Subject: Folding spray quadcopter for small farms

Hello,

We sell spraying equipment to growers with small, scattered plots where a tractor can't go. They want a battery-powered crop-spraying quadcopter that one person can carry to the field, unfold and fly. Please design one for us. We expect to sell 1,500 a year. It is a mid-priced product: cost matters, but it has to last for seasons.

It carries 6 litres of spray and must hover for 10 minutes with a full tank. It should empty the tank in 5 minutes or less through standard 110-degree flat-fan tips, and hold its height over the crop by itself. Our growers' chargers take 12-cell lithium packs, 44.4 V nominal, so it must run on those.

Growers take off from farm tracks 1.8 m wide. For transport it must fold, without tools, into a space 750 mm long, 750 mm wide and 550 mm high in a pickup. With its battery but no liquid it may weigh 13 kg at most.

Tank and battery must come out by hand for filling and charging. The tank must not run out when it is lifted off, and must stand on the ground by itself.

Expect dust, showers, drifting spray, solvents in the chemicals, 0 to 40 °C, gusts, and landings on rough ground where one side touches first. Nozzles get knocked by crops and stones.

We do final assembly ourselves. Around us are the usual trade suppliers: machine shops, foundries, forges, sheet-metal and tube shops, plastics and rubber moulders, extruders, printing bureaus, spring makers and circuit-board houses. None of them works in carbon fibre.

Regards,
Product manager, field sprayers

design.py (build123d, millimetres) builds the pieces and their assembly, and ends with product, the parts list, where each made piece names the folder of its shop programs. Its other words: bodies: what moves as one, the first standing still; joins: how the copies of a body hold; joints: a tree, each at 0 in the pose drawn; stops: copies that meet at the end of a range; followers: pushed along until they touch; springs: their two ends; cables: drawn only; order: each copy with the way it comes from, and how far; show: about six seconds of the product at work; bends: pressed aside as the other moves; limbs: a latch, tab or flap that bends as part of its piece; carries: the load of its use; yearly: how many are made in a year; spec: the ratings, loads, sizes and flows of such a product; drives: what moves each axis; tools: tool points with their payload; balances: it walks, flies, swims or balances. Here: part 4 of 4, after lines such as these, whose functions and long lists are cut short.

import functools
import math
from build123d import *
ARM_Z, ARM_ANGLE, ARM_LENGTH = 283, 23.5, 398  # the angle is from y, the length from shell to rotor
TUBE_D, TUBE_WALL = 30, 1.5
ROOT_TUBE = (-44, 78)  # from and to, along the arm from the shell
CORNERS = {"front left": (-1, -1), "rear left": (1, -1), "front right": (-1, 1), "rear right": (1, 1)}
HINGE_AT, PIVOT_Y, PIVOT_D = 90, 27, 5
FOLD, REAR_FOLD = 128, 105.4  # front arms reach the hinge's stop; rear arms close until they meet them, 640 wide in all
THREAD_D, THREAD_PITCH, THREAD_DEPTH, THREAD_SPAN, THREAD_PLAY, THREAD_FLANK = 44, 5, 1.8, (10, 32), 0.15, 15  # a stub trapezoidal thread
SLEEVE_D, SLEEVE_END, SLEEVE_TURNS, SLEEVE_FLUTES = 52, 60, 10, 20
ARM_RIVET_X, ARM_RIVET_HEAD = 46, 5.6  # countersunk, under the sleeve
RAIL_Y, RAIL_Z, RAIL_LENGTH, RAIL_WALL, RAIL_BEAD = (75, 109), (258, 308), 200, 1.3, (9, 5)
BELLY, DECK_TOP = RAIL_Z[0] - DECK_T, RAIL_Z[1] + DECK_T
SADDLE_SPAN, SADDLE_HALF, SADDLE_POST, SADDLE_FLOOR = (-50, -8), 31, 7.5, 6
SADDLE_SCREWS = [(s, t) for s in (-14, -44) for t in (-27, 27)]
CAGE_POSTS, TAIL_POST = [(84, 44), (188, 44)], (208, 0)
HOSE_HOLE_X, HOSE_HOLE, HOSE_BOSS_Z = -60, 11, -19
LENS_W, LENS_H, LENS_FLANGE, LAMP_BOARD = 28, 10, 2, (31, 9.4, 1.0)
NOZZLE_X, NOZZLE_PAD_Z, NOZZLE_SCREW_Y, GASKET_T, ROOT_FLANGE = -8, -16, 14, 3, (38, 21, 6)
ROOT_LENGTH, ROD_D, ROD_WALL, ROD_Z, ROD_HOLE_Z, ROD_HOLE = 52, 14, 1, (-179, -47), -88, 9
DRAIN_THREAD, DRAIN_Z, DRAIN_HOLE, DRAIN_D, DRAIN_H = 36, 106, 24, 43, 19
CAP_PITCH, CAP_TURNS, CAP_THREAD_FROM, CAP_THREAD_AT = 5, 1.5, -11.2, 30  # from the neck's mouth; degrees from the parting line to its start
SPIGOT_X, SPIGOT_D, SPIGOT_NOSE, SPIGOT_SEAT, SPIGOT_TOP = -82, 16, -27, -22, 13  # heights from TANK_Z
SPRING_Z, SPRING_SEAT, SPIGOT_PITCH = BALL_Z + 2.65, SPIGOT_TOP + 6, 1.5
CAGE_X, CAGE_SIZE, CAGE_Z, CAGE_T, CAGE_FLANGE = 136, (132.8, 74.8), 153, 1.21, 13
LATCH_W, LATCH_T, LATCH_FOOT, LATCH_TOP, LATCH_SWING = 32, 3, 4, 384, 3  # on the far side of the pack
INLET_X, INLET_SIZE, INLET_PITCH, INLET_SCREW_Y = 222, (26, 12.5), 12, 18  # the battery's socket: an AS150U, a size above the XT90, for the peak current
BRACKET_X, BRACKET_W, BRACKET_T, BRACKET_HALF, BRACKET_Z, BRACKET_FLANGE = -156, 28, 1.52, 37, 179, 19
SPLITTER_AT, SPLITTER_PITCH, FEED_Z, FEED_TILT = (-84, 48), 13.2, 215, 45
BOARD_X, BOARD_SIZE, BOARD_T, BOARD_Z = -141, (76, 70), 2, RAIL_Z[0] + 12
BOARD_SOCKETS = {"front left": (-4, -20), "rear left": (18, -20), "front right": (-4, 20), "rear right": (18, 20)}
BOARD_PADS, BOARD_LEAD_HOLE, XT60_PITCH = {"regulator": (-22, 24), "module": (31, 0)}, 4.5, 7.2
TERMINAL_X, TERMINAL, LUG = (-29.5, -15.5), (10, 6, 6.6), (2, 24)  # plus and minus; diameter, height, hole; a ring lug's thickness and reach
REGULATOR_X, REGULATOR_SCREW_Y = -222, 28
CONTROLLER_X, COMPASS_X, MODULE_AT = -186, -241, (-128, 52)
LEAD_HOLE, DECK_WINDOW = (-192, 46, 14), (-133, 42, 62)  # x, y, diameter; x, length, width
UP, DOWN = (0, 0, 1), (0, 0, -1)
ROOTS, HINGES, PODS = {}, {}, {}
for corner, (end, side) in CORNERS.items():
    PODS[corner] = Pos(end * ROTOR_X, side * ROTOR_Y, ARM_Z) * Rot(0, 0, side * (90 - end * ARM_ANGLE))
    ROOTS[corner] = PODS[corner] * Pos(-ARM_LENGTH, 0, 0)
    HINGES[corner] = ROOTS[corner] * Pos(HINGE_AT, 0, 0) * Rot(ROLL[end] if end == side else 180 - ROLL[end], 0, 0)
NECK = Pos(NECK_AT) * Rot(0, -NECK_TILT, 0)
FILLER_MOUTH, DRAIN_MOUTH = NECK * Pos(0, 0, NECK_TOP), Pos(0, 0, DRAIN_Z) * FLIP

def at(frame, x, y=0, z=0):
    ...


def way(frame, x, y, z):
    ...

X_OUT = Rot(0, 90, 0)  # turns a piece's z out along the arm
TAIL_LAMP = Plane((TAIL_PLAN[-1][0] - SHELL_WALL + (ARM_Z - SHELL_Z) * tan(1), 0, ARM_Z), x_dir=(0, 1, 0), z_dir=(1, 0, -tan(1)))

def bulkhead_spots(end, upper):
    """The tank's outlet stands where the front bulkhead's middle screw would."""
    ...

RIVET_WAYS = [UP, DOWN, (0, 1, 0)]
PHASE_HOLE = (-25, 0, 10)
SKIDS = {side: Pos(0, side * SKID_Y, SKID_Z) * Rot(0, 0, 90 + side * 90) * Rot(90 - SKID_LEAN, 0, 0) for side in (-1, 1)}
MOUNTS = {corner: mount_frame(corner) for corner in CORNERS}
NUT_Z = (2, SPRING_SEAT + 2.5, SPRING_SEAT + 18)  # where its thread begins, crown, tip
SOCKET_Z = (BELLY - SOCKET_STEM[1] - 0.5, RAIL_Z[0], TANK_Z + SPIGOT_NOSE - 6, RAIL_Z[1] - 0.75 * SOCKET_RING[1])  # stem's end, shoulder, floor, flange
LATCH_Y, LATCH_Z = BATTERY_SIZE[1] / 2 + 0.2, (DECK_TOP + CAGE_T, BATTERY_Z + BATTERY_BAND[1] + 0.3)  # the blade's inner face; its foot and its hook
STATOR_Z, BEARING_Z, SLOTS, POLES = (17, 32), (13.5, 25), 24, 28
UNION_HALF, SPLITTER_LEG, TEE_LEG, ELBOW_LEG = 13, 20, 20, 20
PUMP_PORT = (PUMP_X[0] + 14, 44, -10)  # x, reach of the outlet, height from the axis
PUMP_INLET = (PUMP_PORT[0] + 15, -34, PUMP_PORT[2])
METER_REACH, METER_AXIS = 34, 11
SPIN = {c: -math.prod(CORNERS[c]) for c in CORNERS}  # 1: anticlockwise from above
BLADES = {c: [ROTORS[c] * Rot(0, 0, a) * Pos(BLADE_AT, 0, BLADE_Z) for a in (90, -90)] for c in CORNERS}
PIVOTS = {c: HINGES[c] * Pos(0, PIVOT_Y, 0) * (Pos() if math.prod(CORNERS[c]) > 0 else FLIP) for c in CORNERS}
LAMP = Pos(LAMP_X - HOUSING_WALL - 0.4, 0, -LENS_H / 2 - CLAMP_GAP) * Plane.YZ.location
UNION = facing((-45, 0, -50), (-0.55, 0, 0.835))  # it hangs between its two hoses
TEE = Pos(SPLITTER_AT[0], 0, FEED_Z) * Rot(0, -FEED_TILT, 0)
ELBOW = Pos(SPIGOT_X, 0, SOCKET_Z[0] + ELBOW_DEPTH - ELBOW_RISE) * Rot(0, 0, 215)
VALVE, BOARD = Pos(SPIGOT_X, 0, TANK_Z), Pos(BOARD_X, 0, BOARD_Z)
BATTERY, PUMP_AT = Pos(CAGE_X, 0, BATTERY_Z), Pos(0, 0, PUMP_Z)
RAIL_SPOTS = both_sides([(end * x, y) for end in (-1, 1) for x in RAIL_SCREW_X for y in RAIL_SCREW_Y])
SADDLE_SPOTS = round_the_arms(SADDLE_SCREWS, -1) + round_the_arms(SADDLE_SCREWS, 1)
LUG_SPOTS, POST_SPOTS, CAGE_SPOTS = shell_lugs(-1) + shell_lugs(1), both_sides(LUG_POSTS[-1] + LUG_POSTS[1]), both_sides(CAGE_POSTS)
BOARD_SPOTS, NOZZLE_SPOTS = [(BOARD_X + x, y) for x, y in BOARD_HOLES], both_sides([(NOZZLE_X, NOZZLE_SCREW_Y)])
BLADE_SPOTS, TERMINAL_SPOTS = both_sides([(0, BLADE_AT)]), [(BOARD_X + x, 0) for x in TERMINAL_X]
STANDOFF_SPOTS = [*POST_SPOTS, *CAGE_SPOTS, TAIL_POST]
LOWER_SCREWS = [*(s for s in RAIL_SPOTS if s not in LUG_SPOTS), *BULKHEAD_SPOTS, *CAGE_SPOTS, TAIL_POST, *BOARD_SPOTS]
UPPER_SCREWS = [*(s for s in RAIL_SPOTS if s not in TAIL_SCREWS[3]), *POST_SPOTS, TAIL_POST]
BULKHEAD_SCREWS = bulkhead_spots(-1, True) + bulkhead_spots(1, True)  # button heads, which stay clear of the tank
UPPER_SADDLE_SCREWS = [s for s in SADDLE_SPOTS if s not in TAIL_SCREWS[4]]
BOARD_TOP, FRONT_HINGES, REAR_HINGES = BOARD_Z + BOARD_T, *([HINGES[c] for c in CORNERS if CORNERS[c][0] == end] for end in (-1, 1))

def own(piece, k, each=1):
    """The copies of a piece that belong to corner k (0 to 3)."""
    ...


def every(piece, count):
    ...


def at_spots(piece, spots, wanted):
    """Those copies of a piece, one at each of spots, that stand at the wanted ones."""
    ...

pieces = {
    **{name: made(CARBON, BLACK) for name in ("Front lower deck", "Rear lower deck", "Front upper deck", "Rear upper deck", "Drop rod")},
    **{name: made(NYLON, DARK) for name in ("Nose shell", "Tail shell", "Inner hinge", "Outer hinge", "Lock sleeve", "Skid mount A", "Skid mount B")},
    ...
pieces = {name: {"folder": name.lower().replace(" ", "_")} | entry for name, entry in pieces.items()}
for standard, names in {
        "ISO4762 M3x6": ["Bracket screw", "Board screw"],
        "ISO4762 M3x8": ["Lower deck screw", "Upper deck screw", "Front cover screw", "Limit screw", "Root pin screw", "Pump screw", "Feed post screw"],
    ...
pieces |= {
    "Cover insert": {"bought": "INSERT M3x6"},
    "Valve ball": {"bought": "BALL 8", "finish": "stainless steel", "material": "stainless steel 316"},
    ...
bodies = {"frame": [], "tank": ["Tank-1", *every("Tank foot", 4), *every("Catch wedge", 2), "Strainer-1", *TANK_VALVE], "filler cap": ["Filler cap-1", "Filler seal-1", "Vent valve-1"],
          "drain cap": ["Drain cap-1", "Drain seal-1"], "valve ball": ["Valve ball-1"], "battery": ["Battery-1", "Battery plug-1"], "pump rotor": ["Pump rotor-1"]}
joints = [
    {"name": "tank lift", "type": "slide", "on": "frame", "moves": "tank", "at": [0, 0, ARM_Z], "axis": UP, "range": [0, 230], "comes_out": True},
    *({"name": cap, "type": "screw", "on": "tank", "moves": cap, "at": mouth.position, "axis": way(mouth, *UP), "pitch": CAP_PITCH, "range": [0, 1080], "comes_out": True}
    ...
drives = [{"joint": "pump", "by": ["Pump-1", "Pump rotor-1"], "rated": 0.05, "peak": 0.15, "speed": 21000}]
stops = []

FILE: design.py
joins = [
    ["Tail lens-1", "Tail shell-1", "glue"], ["Tail lamp board-1", "Tail lens-1", "glue"], ["Cage half-1", "Cage half-2", "weld"],
    *([name, "Tank-1", "weld"] for name in [*every("Tank foot", 4), *every("Catch wedge", 2), "Valve nut-1"]),
    *([name, "Front lower deck-1", "snap"] for name in ["Grommet-1", *every("Deck grommet", 4)]),
    ["Blind grommet-1", "Rear lower deck-1", "snap"], ["Strainer-1", "Tank-1", "snap"], ["Vent valve-1", "Filler cap-1", "snap"],
    ["Filler seal-1", "Filler cap-1", "press"], ["Drain seal-1", "Drain cap-1", "press"],
    *([name, "Front lower deck-1", "press"] for name in every("Press nut", 8)), *([name, "Rear upper deck-1", "press"] for name in own("Press nut", 4, 2)),
    *([name, f"Side rail-{n + 1}", "press"] for n in (0, 1) for name in own("Rail grommet", n, 2)),
    *([name, "Distribution board-1", "solder"] for name in every("Board terminal", 2)),
    # Pads and modules are stuck on with double-sided tape
    ["Battery pad-1", "Cage half-1", "glue"], ["Damping pad-1", "Front upper deck-1", "glue"], ["Flight controller-1", "Damping pad-1", "glue"],
    *([name, f"Cage half-{n + 1}", "glue"] for n in (0, 1) for name in own("Battery guide", n, 4)),
    *([f"Tank pad-{n}", f"Side rail-{n}", "glue"] for n in (1, 2)), *([name, "Front upper deck-1", "glue"] for name in ("Cover seal-1", "Satellite receiver-1", "Power module-1", "Radio receiver-1")),
    # The inserts are melted in
    *([name, "Nose shell-1", "press"] for name in every("Cover insert", 4)),
    # These stems are gripped by the fittings' collets
    ["Suction elbow-1", "Tank socket-1", "press"], *([f"Splitter-{n}", "Feed tee-1", "press"] for n in (1, 2)),
]


def step(copies, direction=UP, travel=60):
    return {"put": copies if isinstance(copies, list) else [copies], "from": direction, "travel": travel}


def screwed(copy, frame, pitch, travel):
    return step(copy, way(frame, *UP), travel) | {"lead": pitch, "at": frame.position}


def aside(name, first, *steps):
    return {"group": name, "steps": [{"put": first if isinstance(first, list) else [first]}, *steps]}


fit_arms, fit_pods, fit_props, folded_blades, unlocked = [], [], [], {}, {}
for k, (corner, (end, side)) in enumerate(CORNERS.items()):
    one = {name: f"{name}-{k + 1}" for name in pieces}
    one |= {name: f"{name if end < 0 else 'Rear ' + name.lower()}-{k // 2 + 1}" for name in ("Root tube", "Arm tube")}
    arm, rotor, sleeve, fold = (f"{corner} {part}" for part in ("arm", "rotor", "sleeve", "fold"))
    out, hinge, pivot_up = way(ROOTS[corner], 1, 0, 0), HINGES[corner], way(PIVOTS[corner], *UP)
    pair = own("Blade CCW" if SPIN[corner] > 0 else "Blade CW", k // 2, 2)
    mount = f"Skid mount {'A' if SPIN[corner] < 0 else 'B'}-{k // 2 + 1}"
    motor = [one["Motor stator"], one["Motor winding"], *own("Motor bearing", k, 2), one["Motor bell"], one["Motor yoke"], one["Motor magnets"]]
    washers, spacers, union = own("Blade washer", k, 4), own("Hub spacer", k, 4), [one["Hose union"], *own("Union collar", k, 2)]
    bushes, springs, friction, arm_rivets = own("Blade bush", k, 2), own("Blade spring", k, 2), own("Friction washer", k, 2), own("Arm rivet", k, 3)

    bodies[arm] = [*(one[name] for name in ("Outer hinge", "Arm tube", "Motor housing", "Heat sink", "Pod gasket", "Speed controller", "Lamp lens", "Lamp board", "Nozzle gasket", "Nozzle root", "Drop rod",
                                            "Nozzle body", "Nozzle cap", "Hose grommet", "Pod pin screw")), *motor[:4], *union, *friction, *arm_rivets, *own("Pod screw", k, 4), *own("Motor screw", k, 4),
                   *(copy for name in ("Hood spacer", "Hood screw", "Nozzle sleeve", "Nozzle washer", "Nozzle screw") for copy in own(name, k, 2))]
    bodies[sleeve] = [one["Lock sleeve"], one["Sleeve O-ring"]]
    bodies[rotor] = [*motor[4:], one["Lower hub plate"], one["Upper hub plate"], *spacers, *bushes, *washers, *springs, *own("Hub screw", k, 4), *own("Blade bolt", k, 2)]
    unlocked[sleeve] = 360 * SLEEVE_TURNS
    folded_blades |= {f"{corner} blade 1": 90, f"{corner} blade 2": -90}
    stowed = {name: angle for name, angle in (folded_blades | unlocked).items() if name.startswith(corner)}
    if end > 0:
        front = corner.replace("rear", "front")
        stowed |= {name: angle for name, angle in (folded_blades | unlocked).items() if name.startswith(front)} | {f"{front} fold": FOLD}
    joints += [{"name": fold, "type": "hinge", "on": "frame", "moves": arm, "at": at(hinge, 0, PIVOT_Y), "axis": way(hinge, *UP), "range": [0, FOLD if end < 0 else REAR_FOLD], "after": stowed,
                "holds_by": [friction[0], one["Inner hinge"]]},  # when folded; the sleeve locks it open
               # The sleeve leaves its thread after four turns and slides the rest of the way
               {"name": sleeve, "type": "screw", "on": arm, "moves": sleeve, "at": at(hinge, THREAD_SPAN[0]), "axis": out, "pitch": THREAD_PITCH, "range": [0, unlocked[sleeve]], "comes_out": True},
               {"name": rotor, "type": "hinge", "on": arm, "moves": rotor, "at": at(PODS[corner], 0, 0, BEARING_Z[1]), "axis": way(PODS[corner], 0, 0, SPIN[corner])}]
    drives.append({"joint": rotor, "by": [one["Motor stator"], one["Motor bell"]], "rated": 1.3, "peak": 3.2, "speed": 39000})
    stops += [{"joint": fold, "at": angle, "between": [one["Outer hinge"], one["Inner hinge"]]} for angle in ((0, FOLD) if end < 0 else (0,))]
    for n, (name, place) in enumerate(zip(pair, BLADES[corner])):
        bodies[f"{corner} blade {n + 1}"] = [name]
        joints.append({"name": f"{corner} blade {n + 1}", "type": "hinge", "on": rotor, "moves": f"{corner} blade {n + 1}", "at": place.position, "axis": UP, "range": [-90, 90],
                       "holds_by": [washers[n], name]})
    joins += [[one[a], one[b], how] for a, b, how in [
        ("Root tube", "Inner hinge", "glue"), ("Arm tube", "Outer hinge", "glue"), ("Root ring", "Root tube", "press"), ("Arm cap", "Root tube", "clamp"), ("Motor housing", "Arm tube", "clamp"),
        ("Speed controller", "Heat sink", "glue"), ("Lamp lens", "Heat sink", "glue"), ("Lamp board", "Lamp lens", "glue"), ("Drop rod", "Nozzle root", "press"), ("Nozzle body", "Drop rod", "glue"),
        ("Hose grommet", "Heat sink", "press")]]
    joins += [[name, one["Outer hinge"], "glue"] for name in friction]
    joins += [[mount, f"Skid-{k // 2 + 1}", "clamp"], [one["Foam sleeve"], f"Skid-{k // 2 + 1}", "press"], [one["Motor socket"], "Distribution board-1", "solder"]]
    joins.append([one["Motor plug"], one["Motor socket"], "press"])  # its sprung contacts hold it, and it pulls out by hand

    rivets = own("Hinge rivet", k, 6)
    fit_arms += [aside(f"{corner} knuckle", one["Outer hinge"], step(friction[0], pivot_up, 10), step(friction[1], -pivot_up, 10)),
                 aside(sleeve, one["Lock sleeve"], step(one["Sleeve O-ring"], out, 15)),
                 aside(arm, one["Root tube"], step(one["Inner hinge"], out, 70), *(step(rivets[2 * n:2 * n + 2], way(hinge, *w), 15) for n, w in enumerate(RIVET_WAYS)),
                       step(one["Root ring"], -out), step(f"@{corner} knuckle", out), step(one["Pivot bolt"], pivot_up), step(one["Pivot nut"], -pivot_up, 15),
                       step(one["Arm tube"], out, 70), *(step(name, way(hinge, *w), 15) for name, w in zip(arm_rivets, RIVET_WAYS)),
                       screwed(f"@{sleeve}", hinge * X_OUT, THREAD_PITCH, 270)), step(f"@{arm}", out)]
    fit_pods += [aside(f"{corner} motor", one["Motor housing"], step(motor), step(own("Motor screw", k, 4), DOWN, 25)),
                 aside(f"{corner} lamp", one["Lamp lens"], step(one["Lamp board"], -out, 10)),
                 aside(f"{corner} sink", one["Heat sink"], step(one["Speed controller"], UP, 20), step(f"@{corner} lamp", UP, 20), step(one["Pod gasket"], UP, 10),
                       step(own("Hood spacer", k, 2), UP, 10)),
                 step(f"@{corner} sink", DOWN, 30), step(one["Pod pin screw"], DOWN, 15), step(f"@{corner} motor", UP, 30), step(own("Pod screw", k, 4), UP, 25), step(own("Hood screw", k, 2), DOWN, 25),
                 aside(f"{corner} nozzle", one["Nozzle root"], step(one["Drop rod"], DOWN, 30), step([one["Nozzle body"], one["Nozzle cap"]], DOWN, 25), step(one["Nozzle gasket"], UP, 10),
                       step(own("Nozzle sleeve", k, 2), UP, 12)),
                 step(one["Hose grommet"], DOWN, 10), step(f"@{corner} nozzle", DOWN, 20), *(step(own(name, k, 2), DOWN, 25) for name in ("Nozzle washer", "Nozzle screw")), step(union, -out, 30)]
    fit_props += [aside(f"{corner} propeller", one["Lower hub plate"], step(spacers + bushes, UP, 10), step(washers[:2], UP, 10), step(pair, UP, 30), step(washers[2:], UP, 10),
                        step(springs, UP, 10), step(one["Upper hub plate"], UP, 10), step(own("Blade bolt", k, 2), UP, 25)), step(f"@{corner} propeller", UP, 30), step(own("Hub screw", k, 4), UP, 30)]

fit_skids = []
for n, side in enumerate(SKIDS):
    steps = [{"put": [name], "along": f"Skid-{n + 1}"} for name in own("Foam sleeve", n, 2)]
    for k, corner in list(enumerate(CORNERS))[2 * n:2 * n + 2]:
        across = way(MOUNTS[corner], 0, 1, 0)
        steps += [step(f"Skid mount {'A' if SPIN[corner] < 0 else 'B'}-{n + 1}", way(MOUNTS[corner], *DOWN)), step(own("Skid clamp screw", k), across, 25), step(own("Skid clamp nut", k), -across, 15)]
    fit_skids += [aside(f"skid {n + 1}", f"Skid-{n + 1}", *steps), step(f"@skid {n + 1}", DOWN, 30), step(own("Mount screw", n, 6), DOWN, 15)]

# The lower decks lie in a jig that places each part while it is screwed on from below
stand = [*((f"Side rail-{n}", [s for s in RAIL_SPOTS if s[1] * side > 0]) for n, side in ((1, 1), (2, -1))),
         *((f"Bulkhead-{n}", bulkhead_spots(end, False)) for n, end in ((1, -1), (2, 1))),
         *((at_spots("Standoff", STANDOFF_SPOTS, [spot]), [spot]) for spot in [*CAGE_SPOTS, TAIL_POST]), *((f"Board spacer-{n}", [spot]) for n, spot in enumerate(BOARD_SPOTS, 1))]
fit_frame = [move for name, spots in stand for move in (step(name), step(at_spots("Lower deck screw", LOWER_SCREWS, spots), DOWN, 15))]
for n, root in enumerate(ROOTS.values(), 1):
    fit_frame += [step(f"Arm saddle-{n}"), step(at_spots("Lower saddle screw", SADDLE_SPOTS, [tuple(at(root, *spot))[:2] for spot in SADDLE_SCREWS]), DOWN, 15)]
fit_shell_screws = [step(at_spots("Shell screw", LUG_SPOTS, RAIL_SPOTS), DOWN, 15)]
for n, spot in enumerate(POST_SPOTS, 1):
    fit_shell_screws += [step(f"Standoff-{n}"), step(at_spots("Shell screw", LUG_SPOTS, [spot]), DOWN, 15)]

order = [
    {"put": ["Front lower deck-1"]}, step(every("Press nut", 8), UP, 10), step("Rear lower deck-1", (1, 0, 0)), step(["Blind grommet-1", "Grommet-1", *every("Deck grommet", 4)], DOWN, 10),
    *fit_frame, *(step([f"Rail grommet-{a}", f"Rail grommet-{b}"], (end, 0, 0), 8) for a, b, end in ((1, 4, -1), (2, 3, 1))),
    step(every("Feed post", 2), DOWN), step(every("Feed post screw", 2), UP, 15),
    step(["Pump-1", "Pump rotor-1", *every("Pump collar", 2)], DOWN), step(every("Pump screw", 4), DOWN, 15),
    aside("radar", "Radar bracket-1", step("Radar-1", DOWN, 20), step(["Flowmeter-1", *every("Meter collar", 2)], (1, 0, 0)), step(every("Radar screw", 2), UP, 15)), step("@radar", DOWN),
    step(every("Bracket screw", 4), DOWN, 15), step("Pump regulator-1"), step(every("Equipment screw", 2)), step(every("Equipment nut", 2), DOWN, 12),
    aside("board", "Distribution board-1", step(every("Motor socket", 4) + every("Board terminal", 2), UP, 10)), step("@board"), step(every("Board screw", 4)),
    *(step(name, (0, side, 0), 20) for n, side in enumerate((-1, 1)) for name in (own("Tank catch", n), own("Catch rivet", n, 2))),
    aside("nose", "Nose shell-1", step(every("Cover insert", 4), UP, 10)), step("@nose", DOWN, 220),
    step("Tail shell-1", DOWN, 80), aside("tail lamp", "Tail lens-1", step("Tail lamp board-1", -TAIL_LAMP.z_dir, 10)), step("@tail lamp", -TAIL_LAMP.z_dir, 10),
    *fit_shell_screws, *fit_skids,
    *fit_arms, step(every("Arm cap", 4), UP, 40), step(every("Clamp screw", 16) + every("Limit screw", 4) + every("Root pin screw", 4), UP, 30), *fit_pods, step(every("Motor plug", 4), UP, 30),
    aside("rear deck", "Rear upper deck-1", step(own("Press nut", 4, 2), DOWN, 10), step("Battery socket-1", UP, 20), step(every("Socket screw", 2), UP, 15), step(every("Socket nut", 2), DOWN, 15)),
    step("@rear deck"), step(every("Ring lug", 2), UP, 40), step(every("Terminal screw", 2), UP, 40),
    aside("front deck", "Tank socket-1", step("Socket O-ring-1", UP, 10), step("Front upper deck-1"), step(every("Tank socket screw", 2), UP, 15)), step("@front deck", UP, 80),
    step(every("Upper deck screw", len(UPPER_SCREWS)) + every("Bulkhead screw", len(BULKHEAD_SCREWS)) + every("Upper saddle screw", len(UPPER_SADDLE_SCREWS)), UP, 45),
    step(["Suction elbow-1", "Elbow collar-1", "Stem collar-1"], DOWN, 25),
    aside("manifold", ["Feed tee-1", *every("Tee collar", 3)], *(step([f"Splitter-{n + 1}", *own("Splitter collar", n, 2)], (0, side, 0), 25) for n, side in enumerate((-1, 1)))),
    step("@manifold", DOWN, 40), step(own("Feed post screw", 1, 2), DOWN, 15),
    aside("cage", "Cage half-1", step("Cage half-2", (0, -1, 0), 90), step("Battery pad-1", UP, 170), step(every("Battery guide", 8), UP, 90)), step("@cage", UP, 170), step(every("Cage screw", 4), UP, 15),
    step("Battery latch-1"), step(every("Latch screw", 2), UP, 80),
    step(["Damping pad-1", "Cover seal-1", "Satellite receiver-1", "Power module-1", "Radio receiver-1", *every("Tank pad", 2)]), step("Flight controller-1"),
    step(["Front cover-1", "Rear cover-1"], UP, 90), step(every("Cover screw sleeve", 2) + every("Cover bolt sleeve", 2), UP, 40),
    step(every("Front cover screw", 4) + every("Rear cover screw", 2) + every("Rear cover bolt", 2), UP, 40), *fit_props,
    aside("spigot", "Valve spigot-1", step("Spigot O-ring-1", DOWN, 20), step("Spigot seal-1", UP, 20), step("Valve ball-1", UP, 40), step("Valve spring-1", UP, 40)),
    aside("filler", "Filler cap-1", step("Filler seal-1", way(NECK, *DOWN), 25), step("Vent valve-1", way(NECK, *DOWN), 25)),
    aside("drain", "Drain cap-1", step("Drain seal-1", UP, 25)),
    aside("tank", "Tank-1", step(every("Tank foot", 4), DOWN, 20), step("Catch wedge-1", (0, 1, 0), 15), step("Catch wedge-2", (0, -1, 0), 15),
          step("Strainer-1", DOWN, 50), screwed("@drain", DRAIN_MOUTH, CAP_PITCH, 25), step("Valve nut-1", DOWN, 45), step("@spigot", DOWN, 30), screwed("@filler", FILLER_MOUTH, CAP_PITCH, 25)),
    step("@tank", UP, 230), step(["Battery-1", "Battery plug-1"], UP, 240),
]


def run(d, finish, *legs):
    """A cable or hose through (body, points) legs. A point is x, y, z and perhaps a direction; without one it follows its neighbours."""
    stations = [(body, tuple(point)) for body, points in legs for point in points]
    spots = [Vector(point[:3]) for _, point in stations]
    chords = [Vector(), *((b - a).normalized() for a, b in zip(spots, spots[1:])), Vector()]
    return {"d": d, "finish": finish,
            "through": [[body, spots[k], (Vector(point[3:]) if point[3:] else chords[k] + chords[k + 1]).normalized()] for k, (body, point) in enumerate(stations)]}


def via(frame, x, y, z, *along):
    return (*at(frame, x, y, z), *(way(frame, *along) if along else ()))


def on_side(side, points):
    return [tuple(side * v if k % 3 == 1 else v for k, v in enumerate(point)) for point in points]


def slack_turns(root, phase):
    """Two and a half loose turns in the arm's tube, which give the 60 mm that folding takes."""
    return [at(root * Rot(phase + 45 * k, 0, 0), HINGE_AT + ARM_RIVET_X + 5 + 8 * k, 9.5) for k in range(21)]


# Supply and wiring
# 44.4 V (50.4 full): battery, AS150U plug (the isolator; 70 A, and 150 A for seconds), 8 AWG leads, distribution board. Hover takes 51 A.
#   The two leads are twisted together and share the left rail, so that their fields cancel at the compass. They are soldered to the socket
#   on the bench, and their ring lugs are screwed to the board's terminals. The board is varnished, and no joint of a hose lies above the lower deck.
#   Each speed controller reports its current, and the flight controller holds the sum to 135 A, which lifts 1.9 times the weight.
#   The 150 A fuse in the pack's case guards this bus; it blows only on a short, as a blown one drops the aircraft.
#   Each speed controller (80 A; its motor takes 56 A at most): an XT60 and 12 AWG leads through its arm; three phase leads to its motor; a 5 V lead to its lamp.
#   Pump regulator and power module: a fuse on the board and a twin lead with a keyed VH plug each.
# 12 V, 6 A from the pump regulator: the pump (2.1 A).
# 5 V, 3 A from the power module: flight controller, and from its sockets satellite and radio receivers, radar, flowmeter and tail lamp.
# Signals: one lead between the flight controller and each speed controller, and one to the regulator. The radio disarms the motors.
RED, LEAD, SIGNAL, HOSE = "#d21f1f plastic", "black rubber", "#c8c8c8 plastic", "clear"
FORE, AFT, OUT, IN = (-1, 0, 0), (1, 0, 0), (0, 1, 0), (0, -1, 0)
PORT_X, PORT_Z = CONTROLLER_X + 22, DECK_TOP + 11.5
cables = []
for corner, (end, side) in CORNERS.items():
    root, pod, arm = ROOTS[corner], PODS[corner], f"{corner} arm"
    plug_x, plug_y = BOARD_X + BOARD_SOCKETS[corner][0], abs(BOARD_SOCKETS[corner][1])
    hose_x, hose_y = SPLITTER_AT[0], SPLITTER_AT[1] + end * SPLITTER_PITCH / 2
    splitter = [(hose_x, hose_y, FEED_Z + SPLITTER_LEG, *UP), (hose_x, hose_y, RAIL_Z[0], *UP), (hose_x - 18, hose_y, RAIL_Z[0] + 18, *FORE)]
    port_y = 12 + end * 6
    plug = {pole: [(plug_x, plug_y + pole * XT60_PITCH / 2, BOARD_TOP + 20, *UP), (plug_x - 2 * pole, plug_y + pole * XT60_PITCH / 2 + 13.5, 305.5, *OUT)] for pole in (-1, 1)}
    lanes = [  # diameter, finish, height in rail and tube, angle where its turns begin, its start in the nose, its end at the motor
        (4, RED, 7.7, 135, plug[1], [(-68, 7, -4), (-48, 7, 1), (-34, 5, 2), (-21, 7, 2.5), (-13, 7.5, 1.8)]),
        (4, LEAD, 3.7, 45, plug[-1], [(-68, -8.5, -4), (-48, -6, 1), (-34, -5, 2), (-21, -7, 2.5), (-13, -7.5, 1.8)]),
        (2, SIGNAL, 0.5, 225, [(PORT_X, port_y, PORT_Z), (PORT_X + 12, port_y - 2, PORT_Z - 2), (-140 + end * 3, port_y - 3, 305), (-135 + end * 3, 30, 292)], [(-68, 7, 6), (-46, 1, 4), (-32, 0, -0.5), (-20, 0, -2.5)]),
        (6, HOSE, -6, -45, splitter, [(HOSE_HOLE_X - 17, -5, 4.5), (HOSE_HOLE_X, 0, 2 - TUBE_D / 2, *DOWN), (HOSE_HOLE_X, 0, HOSE_BOSS_Z, *DOWN), via(UNION, 0, 0, UNION_HALF + 3, *DOWN), via(UNION, 0, 0, -UNION_HALF - 3, *DOWN),
                                        (NOZZLE_X - 6.5, 0, ROD_HOLE_Z, 6, 0, -5), (NOZZLE_X + 1.5, 0, -106, *DOWN), (NOZZLE_X, 0, ROD_Z[0] + 10, *DOWN)])]
    for d, finish, rise, phase, start, finish_at in lanes:
        z = ARM_Z + rise
        rail = [(-121, 74, z, *OUT), (-101, 94, z, *AFT), (86, 93, z, *AFT)] if finish == HOSE else [(-119, 66, z), (-113, 81, z), (-96, 86, z), (0, 86, z), (90, 86, z, *AFT)]
        between = [] if end < 0 else [*rail, (106, 71, z, *IN), (127, 50, z, *AFT), via(ROOTS["rear right"], -61, 0, rise, *AFT)]
        cables.append(run(d, finish, ("frame", on_side(side, start + between) + [via(root, s, 0, rise, *AFT) for s in (SADDLE_SPAN[0] + 4, 30, ROOT_TUBE[1] - 8)]),
                          (arm, slack_turns(root, phase) + [via(pod, *point) for point in finish_at])))
    # The phase leads run to the controller's outer end, so that they can be soldered while the housing is held above the heat sink
    cables += [run(3.4, LEAD, (arm, [at(pod, 19, lane, 1.7), via(pod, 7, lane, 3.4, *FORE), via(pod, PHASE_HOLE[0] + x + 11, lane, 3.2, *FORE), via(pod, PHASE_HOLE[0] + x, y, STATOR_Z[0] - 3, *UP)]))
               for x, y, lane in ((-2.4, 0, 0), (0.5, -2.2, -3.6), (0.5, 2.2, 3.6))]
    cables.append(run(2, RED, (arm, [at(pod, 20, 0, -2), at(pod, 32, 0, -2.5), at(pod * LAMP, 0, 0, -LENS_FLANGE - LAMP_BOARD[2])])))

PAIR_Y, PAIR_Z, LUG_Z = -sum(RAIL_Y) / 2, RAIL_Z[0] + 11, BOARD_TOP + TERMINAL[1] + 3.5
for pole, finish, (lug_x, _), nose, tail in (
        (1, RED, TERMINAL_SPOTS[0], [(-165, -40, 277), (-152, -49, 268), (-138, -55, 263), (-121, -65, 264), (-108, -81, 268)],
         [(108, -81, 268), (122, -64, 267), (150, -52, 265), (183, -53, 264), (206, -50, 265), (220, -33, 270), (INLET_X, -12, 274, *OUT), (INLET_X, INLET_PITCH / 2, 292, *UP)]),
        (-1, LEAD, TERMINAL_SPOTS[1], [(-155, -39, 280), (-148, -54, 274), (-137, -63, 268), (-125, -71, 267), (-113, -85, 268)],
         [(113, -85, 268), (126, -69, 267), (151, -58, 269), (183, -56, 271), (205, -50, 273), (218, -39, 278), (INLET_X, -24, 280, *OUT)])):
    y = pole * INLET_PITCH / 2
    rail = [(end * (RAIL_LENGTH / 2 - 8), PAIR_Y + pole * 3, PAIR_Z, *AFT) for end in (-1, 1)]
    cables += [run(6, finish, ("battery", [(CAGE_X + 65, pole * 3.2, 368, *AFT), (INLET_X, y, DECK_TOP + 38, *DOWN)])),
               run(6, finish, ("frame", [(lug_x, -LUG[1], LUG_Z, *IN), *nose, *rail, *tail, (INLET_X, y, DECK_TOP - 12, *UP)]))]

METER_Z, HOLE_X, HOLE_Y = BRACKET_Z + BRACKET_T + METER_AXIS, *LEAD_HOLE[:2]
MODULE_PORT = (MODULE_AT[1] - 14, DECK_TOP + 7.5)
cables += [run(d, finish, (body, points)) for d, finish, body, points in [
    (10, HOSE, "tank", [via(VALVE, 0, 0, NUT_Z[2], *UP), (-43, 0, 388, *AFT), (-5, 0, 350, *DOWN), (0, 0, DRAIN_Z + 40, *DOWN)]),
    (8, HOSE, "frame", [at(ELBOW, ELBOW_LEG), at(ELBOW, ELBOW_LEG + 8), (-121, -28, 228), (-150, -31, 221), (-178, -32, 217), via(PUMP_AT, *PUMP_INLET, *FORE)]),
    (8, HOSE, "frame", [via(PUMP_AT, *PUMP_PORT, *OUT), (-243, 70, 204, -2, 0, -1), (-266, 44, METER_Z, *IN), (-266, 27, METER_Z, *IN), (-239, 0, METER_Z, *AFT),
                        (BRACKET_X - METER_REACH, 0, METER_Z)]),
    (8, HOSE, "frame", [(BRACKET_X + METER_REACH, 0, METER_Z), (BRACKET_X + METER_REACH + 3, 0, METER_Z, *AFT), via(TEE, -TEE_LEG - 3, 0, 0, *AFT), at(TEE, -TEE_LEG)]),
    (4, RED, "frame", [via(BOARD, *BOARD_PADS["regulator"], BOARD_T, *UP), via(BOARD, *BOARD_PADS["regulator"], 12, *UP), (-174, 18, 294, -2, -1, 0), (-191, 11, 283), (REGULATOR_X + 17, 9, 279, *FORE)]),
    (4, "#e8c81c plastic", "frame", [(REGULATOR_X + 17, 15, 274, *AFT), (HOLE_X + 1, 29, 274, *OUT), (HOLE_X - 2, HOLE_Y - 2, RAIL_Z[0], *DOWN), (-190, 36, 237), (-182, 21, 232, *IN)]),
    (3, RED, "frame", [via(BOARD, *BOARD_PADS["module"], BOARD_T, *UP), (-117, 4, 302), (MODULE_AT[0], 24, MODULE_PORT[1]), (MODULE_AT[0], *MODULE_PORT, *OUT)]),
    (2.5, LEAD, "frame", [(MODULE_AT[0] - 6, *MODULE_PORT, *IN), (-143, 26, 319, *FORE), (PORT_X, 30, PORT_Z, *FORE)]),
    (2.5, LEAD, "frame", on_side(-1, [(MODULE_AT[0] - 3, *MODULE_PORT, *IN), (-143, 26, 319, *FORE), (PORT_X, 30, PORT_Z, *FORE)])),
    (2.5, LEAD, "frame", [(COMPASS_X + 25, 0, 334), (-206, -5, 340), (-159, -24, 340, *AFT), (-150, -24, 331, *DOWN), (-159, -24, PORT_Z, *FORE), (PORT_X, -24, PORT_Z)]),
    (2, SIGNAL, "frame", [(PORT_X, 0, PORT_Z), (-150, 0, 318), (-148, 0, 305), (-160, 0, 299), (-188, 4, 290), (REGULATOR_X + 17, 3, 278, *FORE)]),
    (2.5, LEAD, "frame", [(PORT_X, 24, PORT_Z), (-152, 20, 319), (-149, 16, 306), (-158, 26, 294), (-180, 42, 280), (HOLE_X + 2.5, HOLE_Y, 266), (HOLE_X + 2.5, HOLE_Y, BELLY - 4), (-186, 46, 200), (-176, 44, 176), (-172, 35, 172)]),
    (2, SIGNAL, "frame", [(PORT_X, 12, PORT_Z), (-151, 12, 318), (-149, 11, 305), (-160, 30, 290), (-184, 46, 278), (HOLE_X - 1, HOLE_Y + 3, 266), (HOLE_X - 1, HOLE_Y + 3, BELLY - 4), (-186, 38, 205), (-175, 22, 196), (-168, 13, 195)]),
    (2, RED, "frame", [(PORT_X, -12, PORT_Z), (-151, -12, 319), (-139, -9, 312), (-131, 2, 298), (-133, 20, 284), (-133, 36, 276), (-128, 50, 268), (-116, 68, 268), (-96, 95, 269), (0, 95, 269), (96, 95, 269), (116, 70, 269),
                       (140, 47, 268), (190, 54, 268), (218, 32, 270), (236, 8, 280), TAIL_LAMP.from_local_coords((0, 0, -LENS_FLANGE - LAMP_BOARD[2]))]),
]]

rotors, LATCH_ROOT = [f"{corner} rotor" for corner in CORNERS], LATCH_Z[0] + LATCH_FOOT + 2
product = {
    "name": "Six-litre folding spray quadcopter",
    "yearly": 1500,
    "pieces": pieces,
    "bodies": bodies,
    "joins": joins,
    "joints": joints,
    "stops": stops,
    "drives": drives,
    "followers": [{"joint": "tank valve", "between": ["Valve ball-1", "Tank socket-1"], "toward": -1}],
    "springs": [{"copy": "Valve spring-1", "from": ["valve ball", at(VALVE, 0, 0, SPRING_Z)], "to": ["tank", at(VALVE, 0, 0, SPRING_SEAT)]}],
    "bends": [[f"Tank catch-{n}", f"Catch wedge-{n}"] for n in (1, 2)],
    "limbs": [{"name": "battery latch", "of": "Battery latch-1", "box": [[CAGE_X - LATCH_W, LATCH_Y - 5, LATCH_ROOT], [CAGE_X + LATCH_W, LATCH_Y + 10, LATCH_TOP + 1]],
               "at": [CAGE_X, LATCH_Y + LATCH_T / 2, LATCH_ROOT], "axis": [-1, 0, 0], "range": [0, LATCH_SWING]}],
    "tools": [{"on": "Tank-1", "at": [-20, 0, 300], "payload_kg": 6}],
    "balances": True,
    "carries": [{"on": ["Tank-1"], "newtons": 60}],
    "cables": cables,
    "order": order,
    "show": [{"move": {**dict.fromkeys(rotors, 2160), "pump": 4320}, "seconds": 3, "steady": True},
             {"move": folded_blades | unlocked, "seconds": 1},
             {"move": {"front left fold": FOLD, "front right fold": FOLD}, "seconds": 1},
             {"move": {"rear left fold": REAR_FOLD, "rear right fold": REAR_FOLD, "battery latch": LATCH_SWING}, "seconds": 1},
             {"move": {"tank lift": 200, "battery lift": 170}, "seconds": 1}],
    # 18.5 kg at take-off, less 6 litres and 0.5 kg of leads and hoses
    "spec": {"grams": 12000, "size": [None, None, 475], "volts": 44.4, "watts": 2250, "run_hours": 0.19,
             "loads": [{"on": "Motor stator-1", "newtons": 117, "way": UP, "at": at(PODS["front left"], 0, 0, BEARING_Z[1])}],  # a rotor's greatest thrust
             "flows": [{"of": "water", "bar": 0.1, "in": at(VALVE, 0, 0, NUT_Z[2] - 1), "out": [SPIGOT_X, 0, SOCKET_Z[0] + 1], "open": {"tank lift": 0}, "shut": {"tank lift": 10}, "bore": 2}]},
}
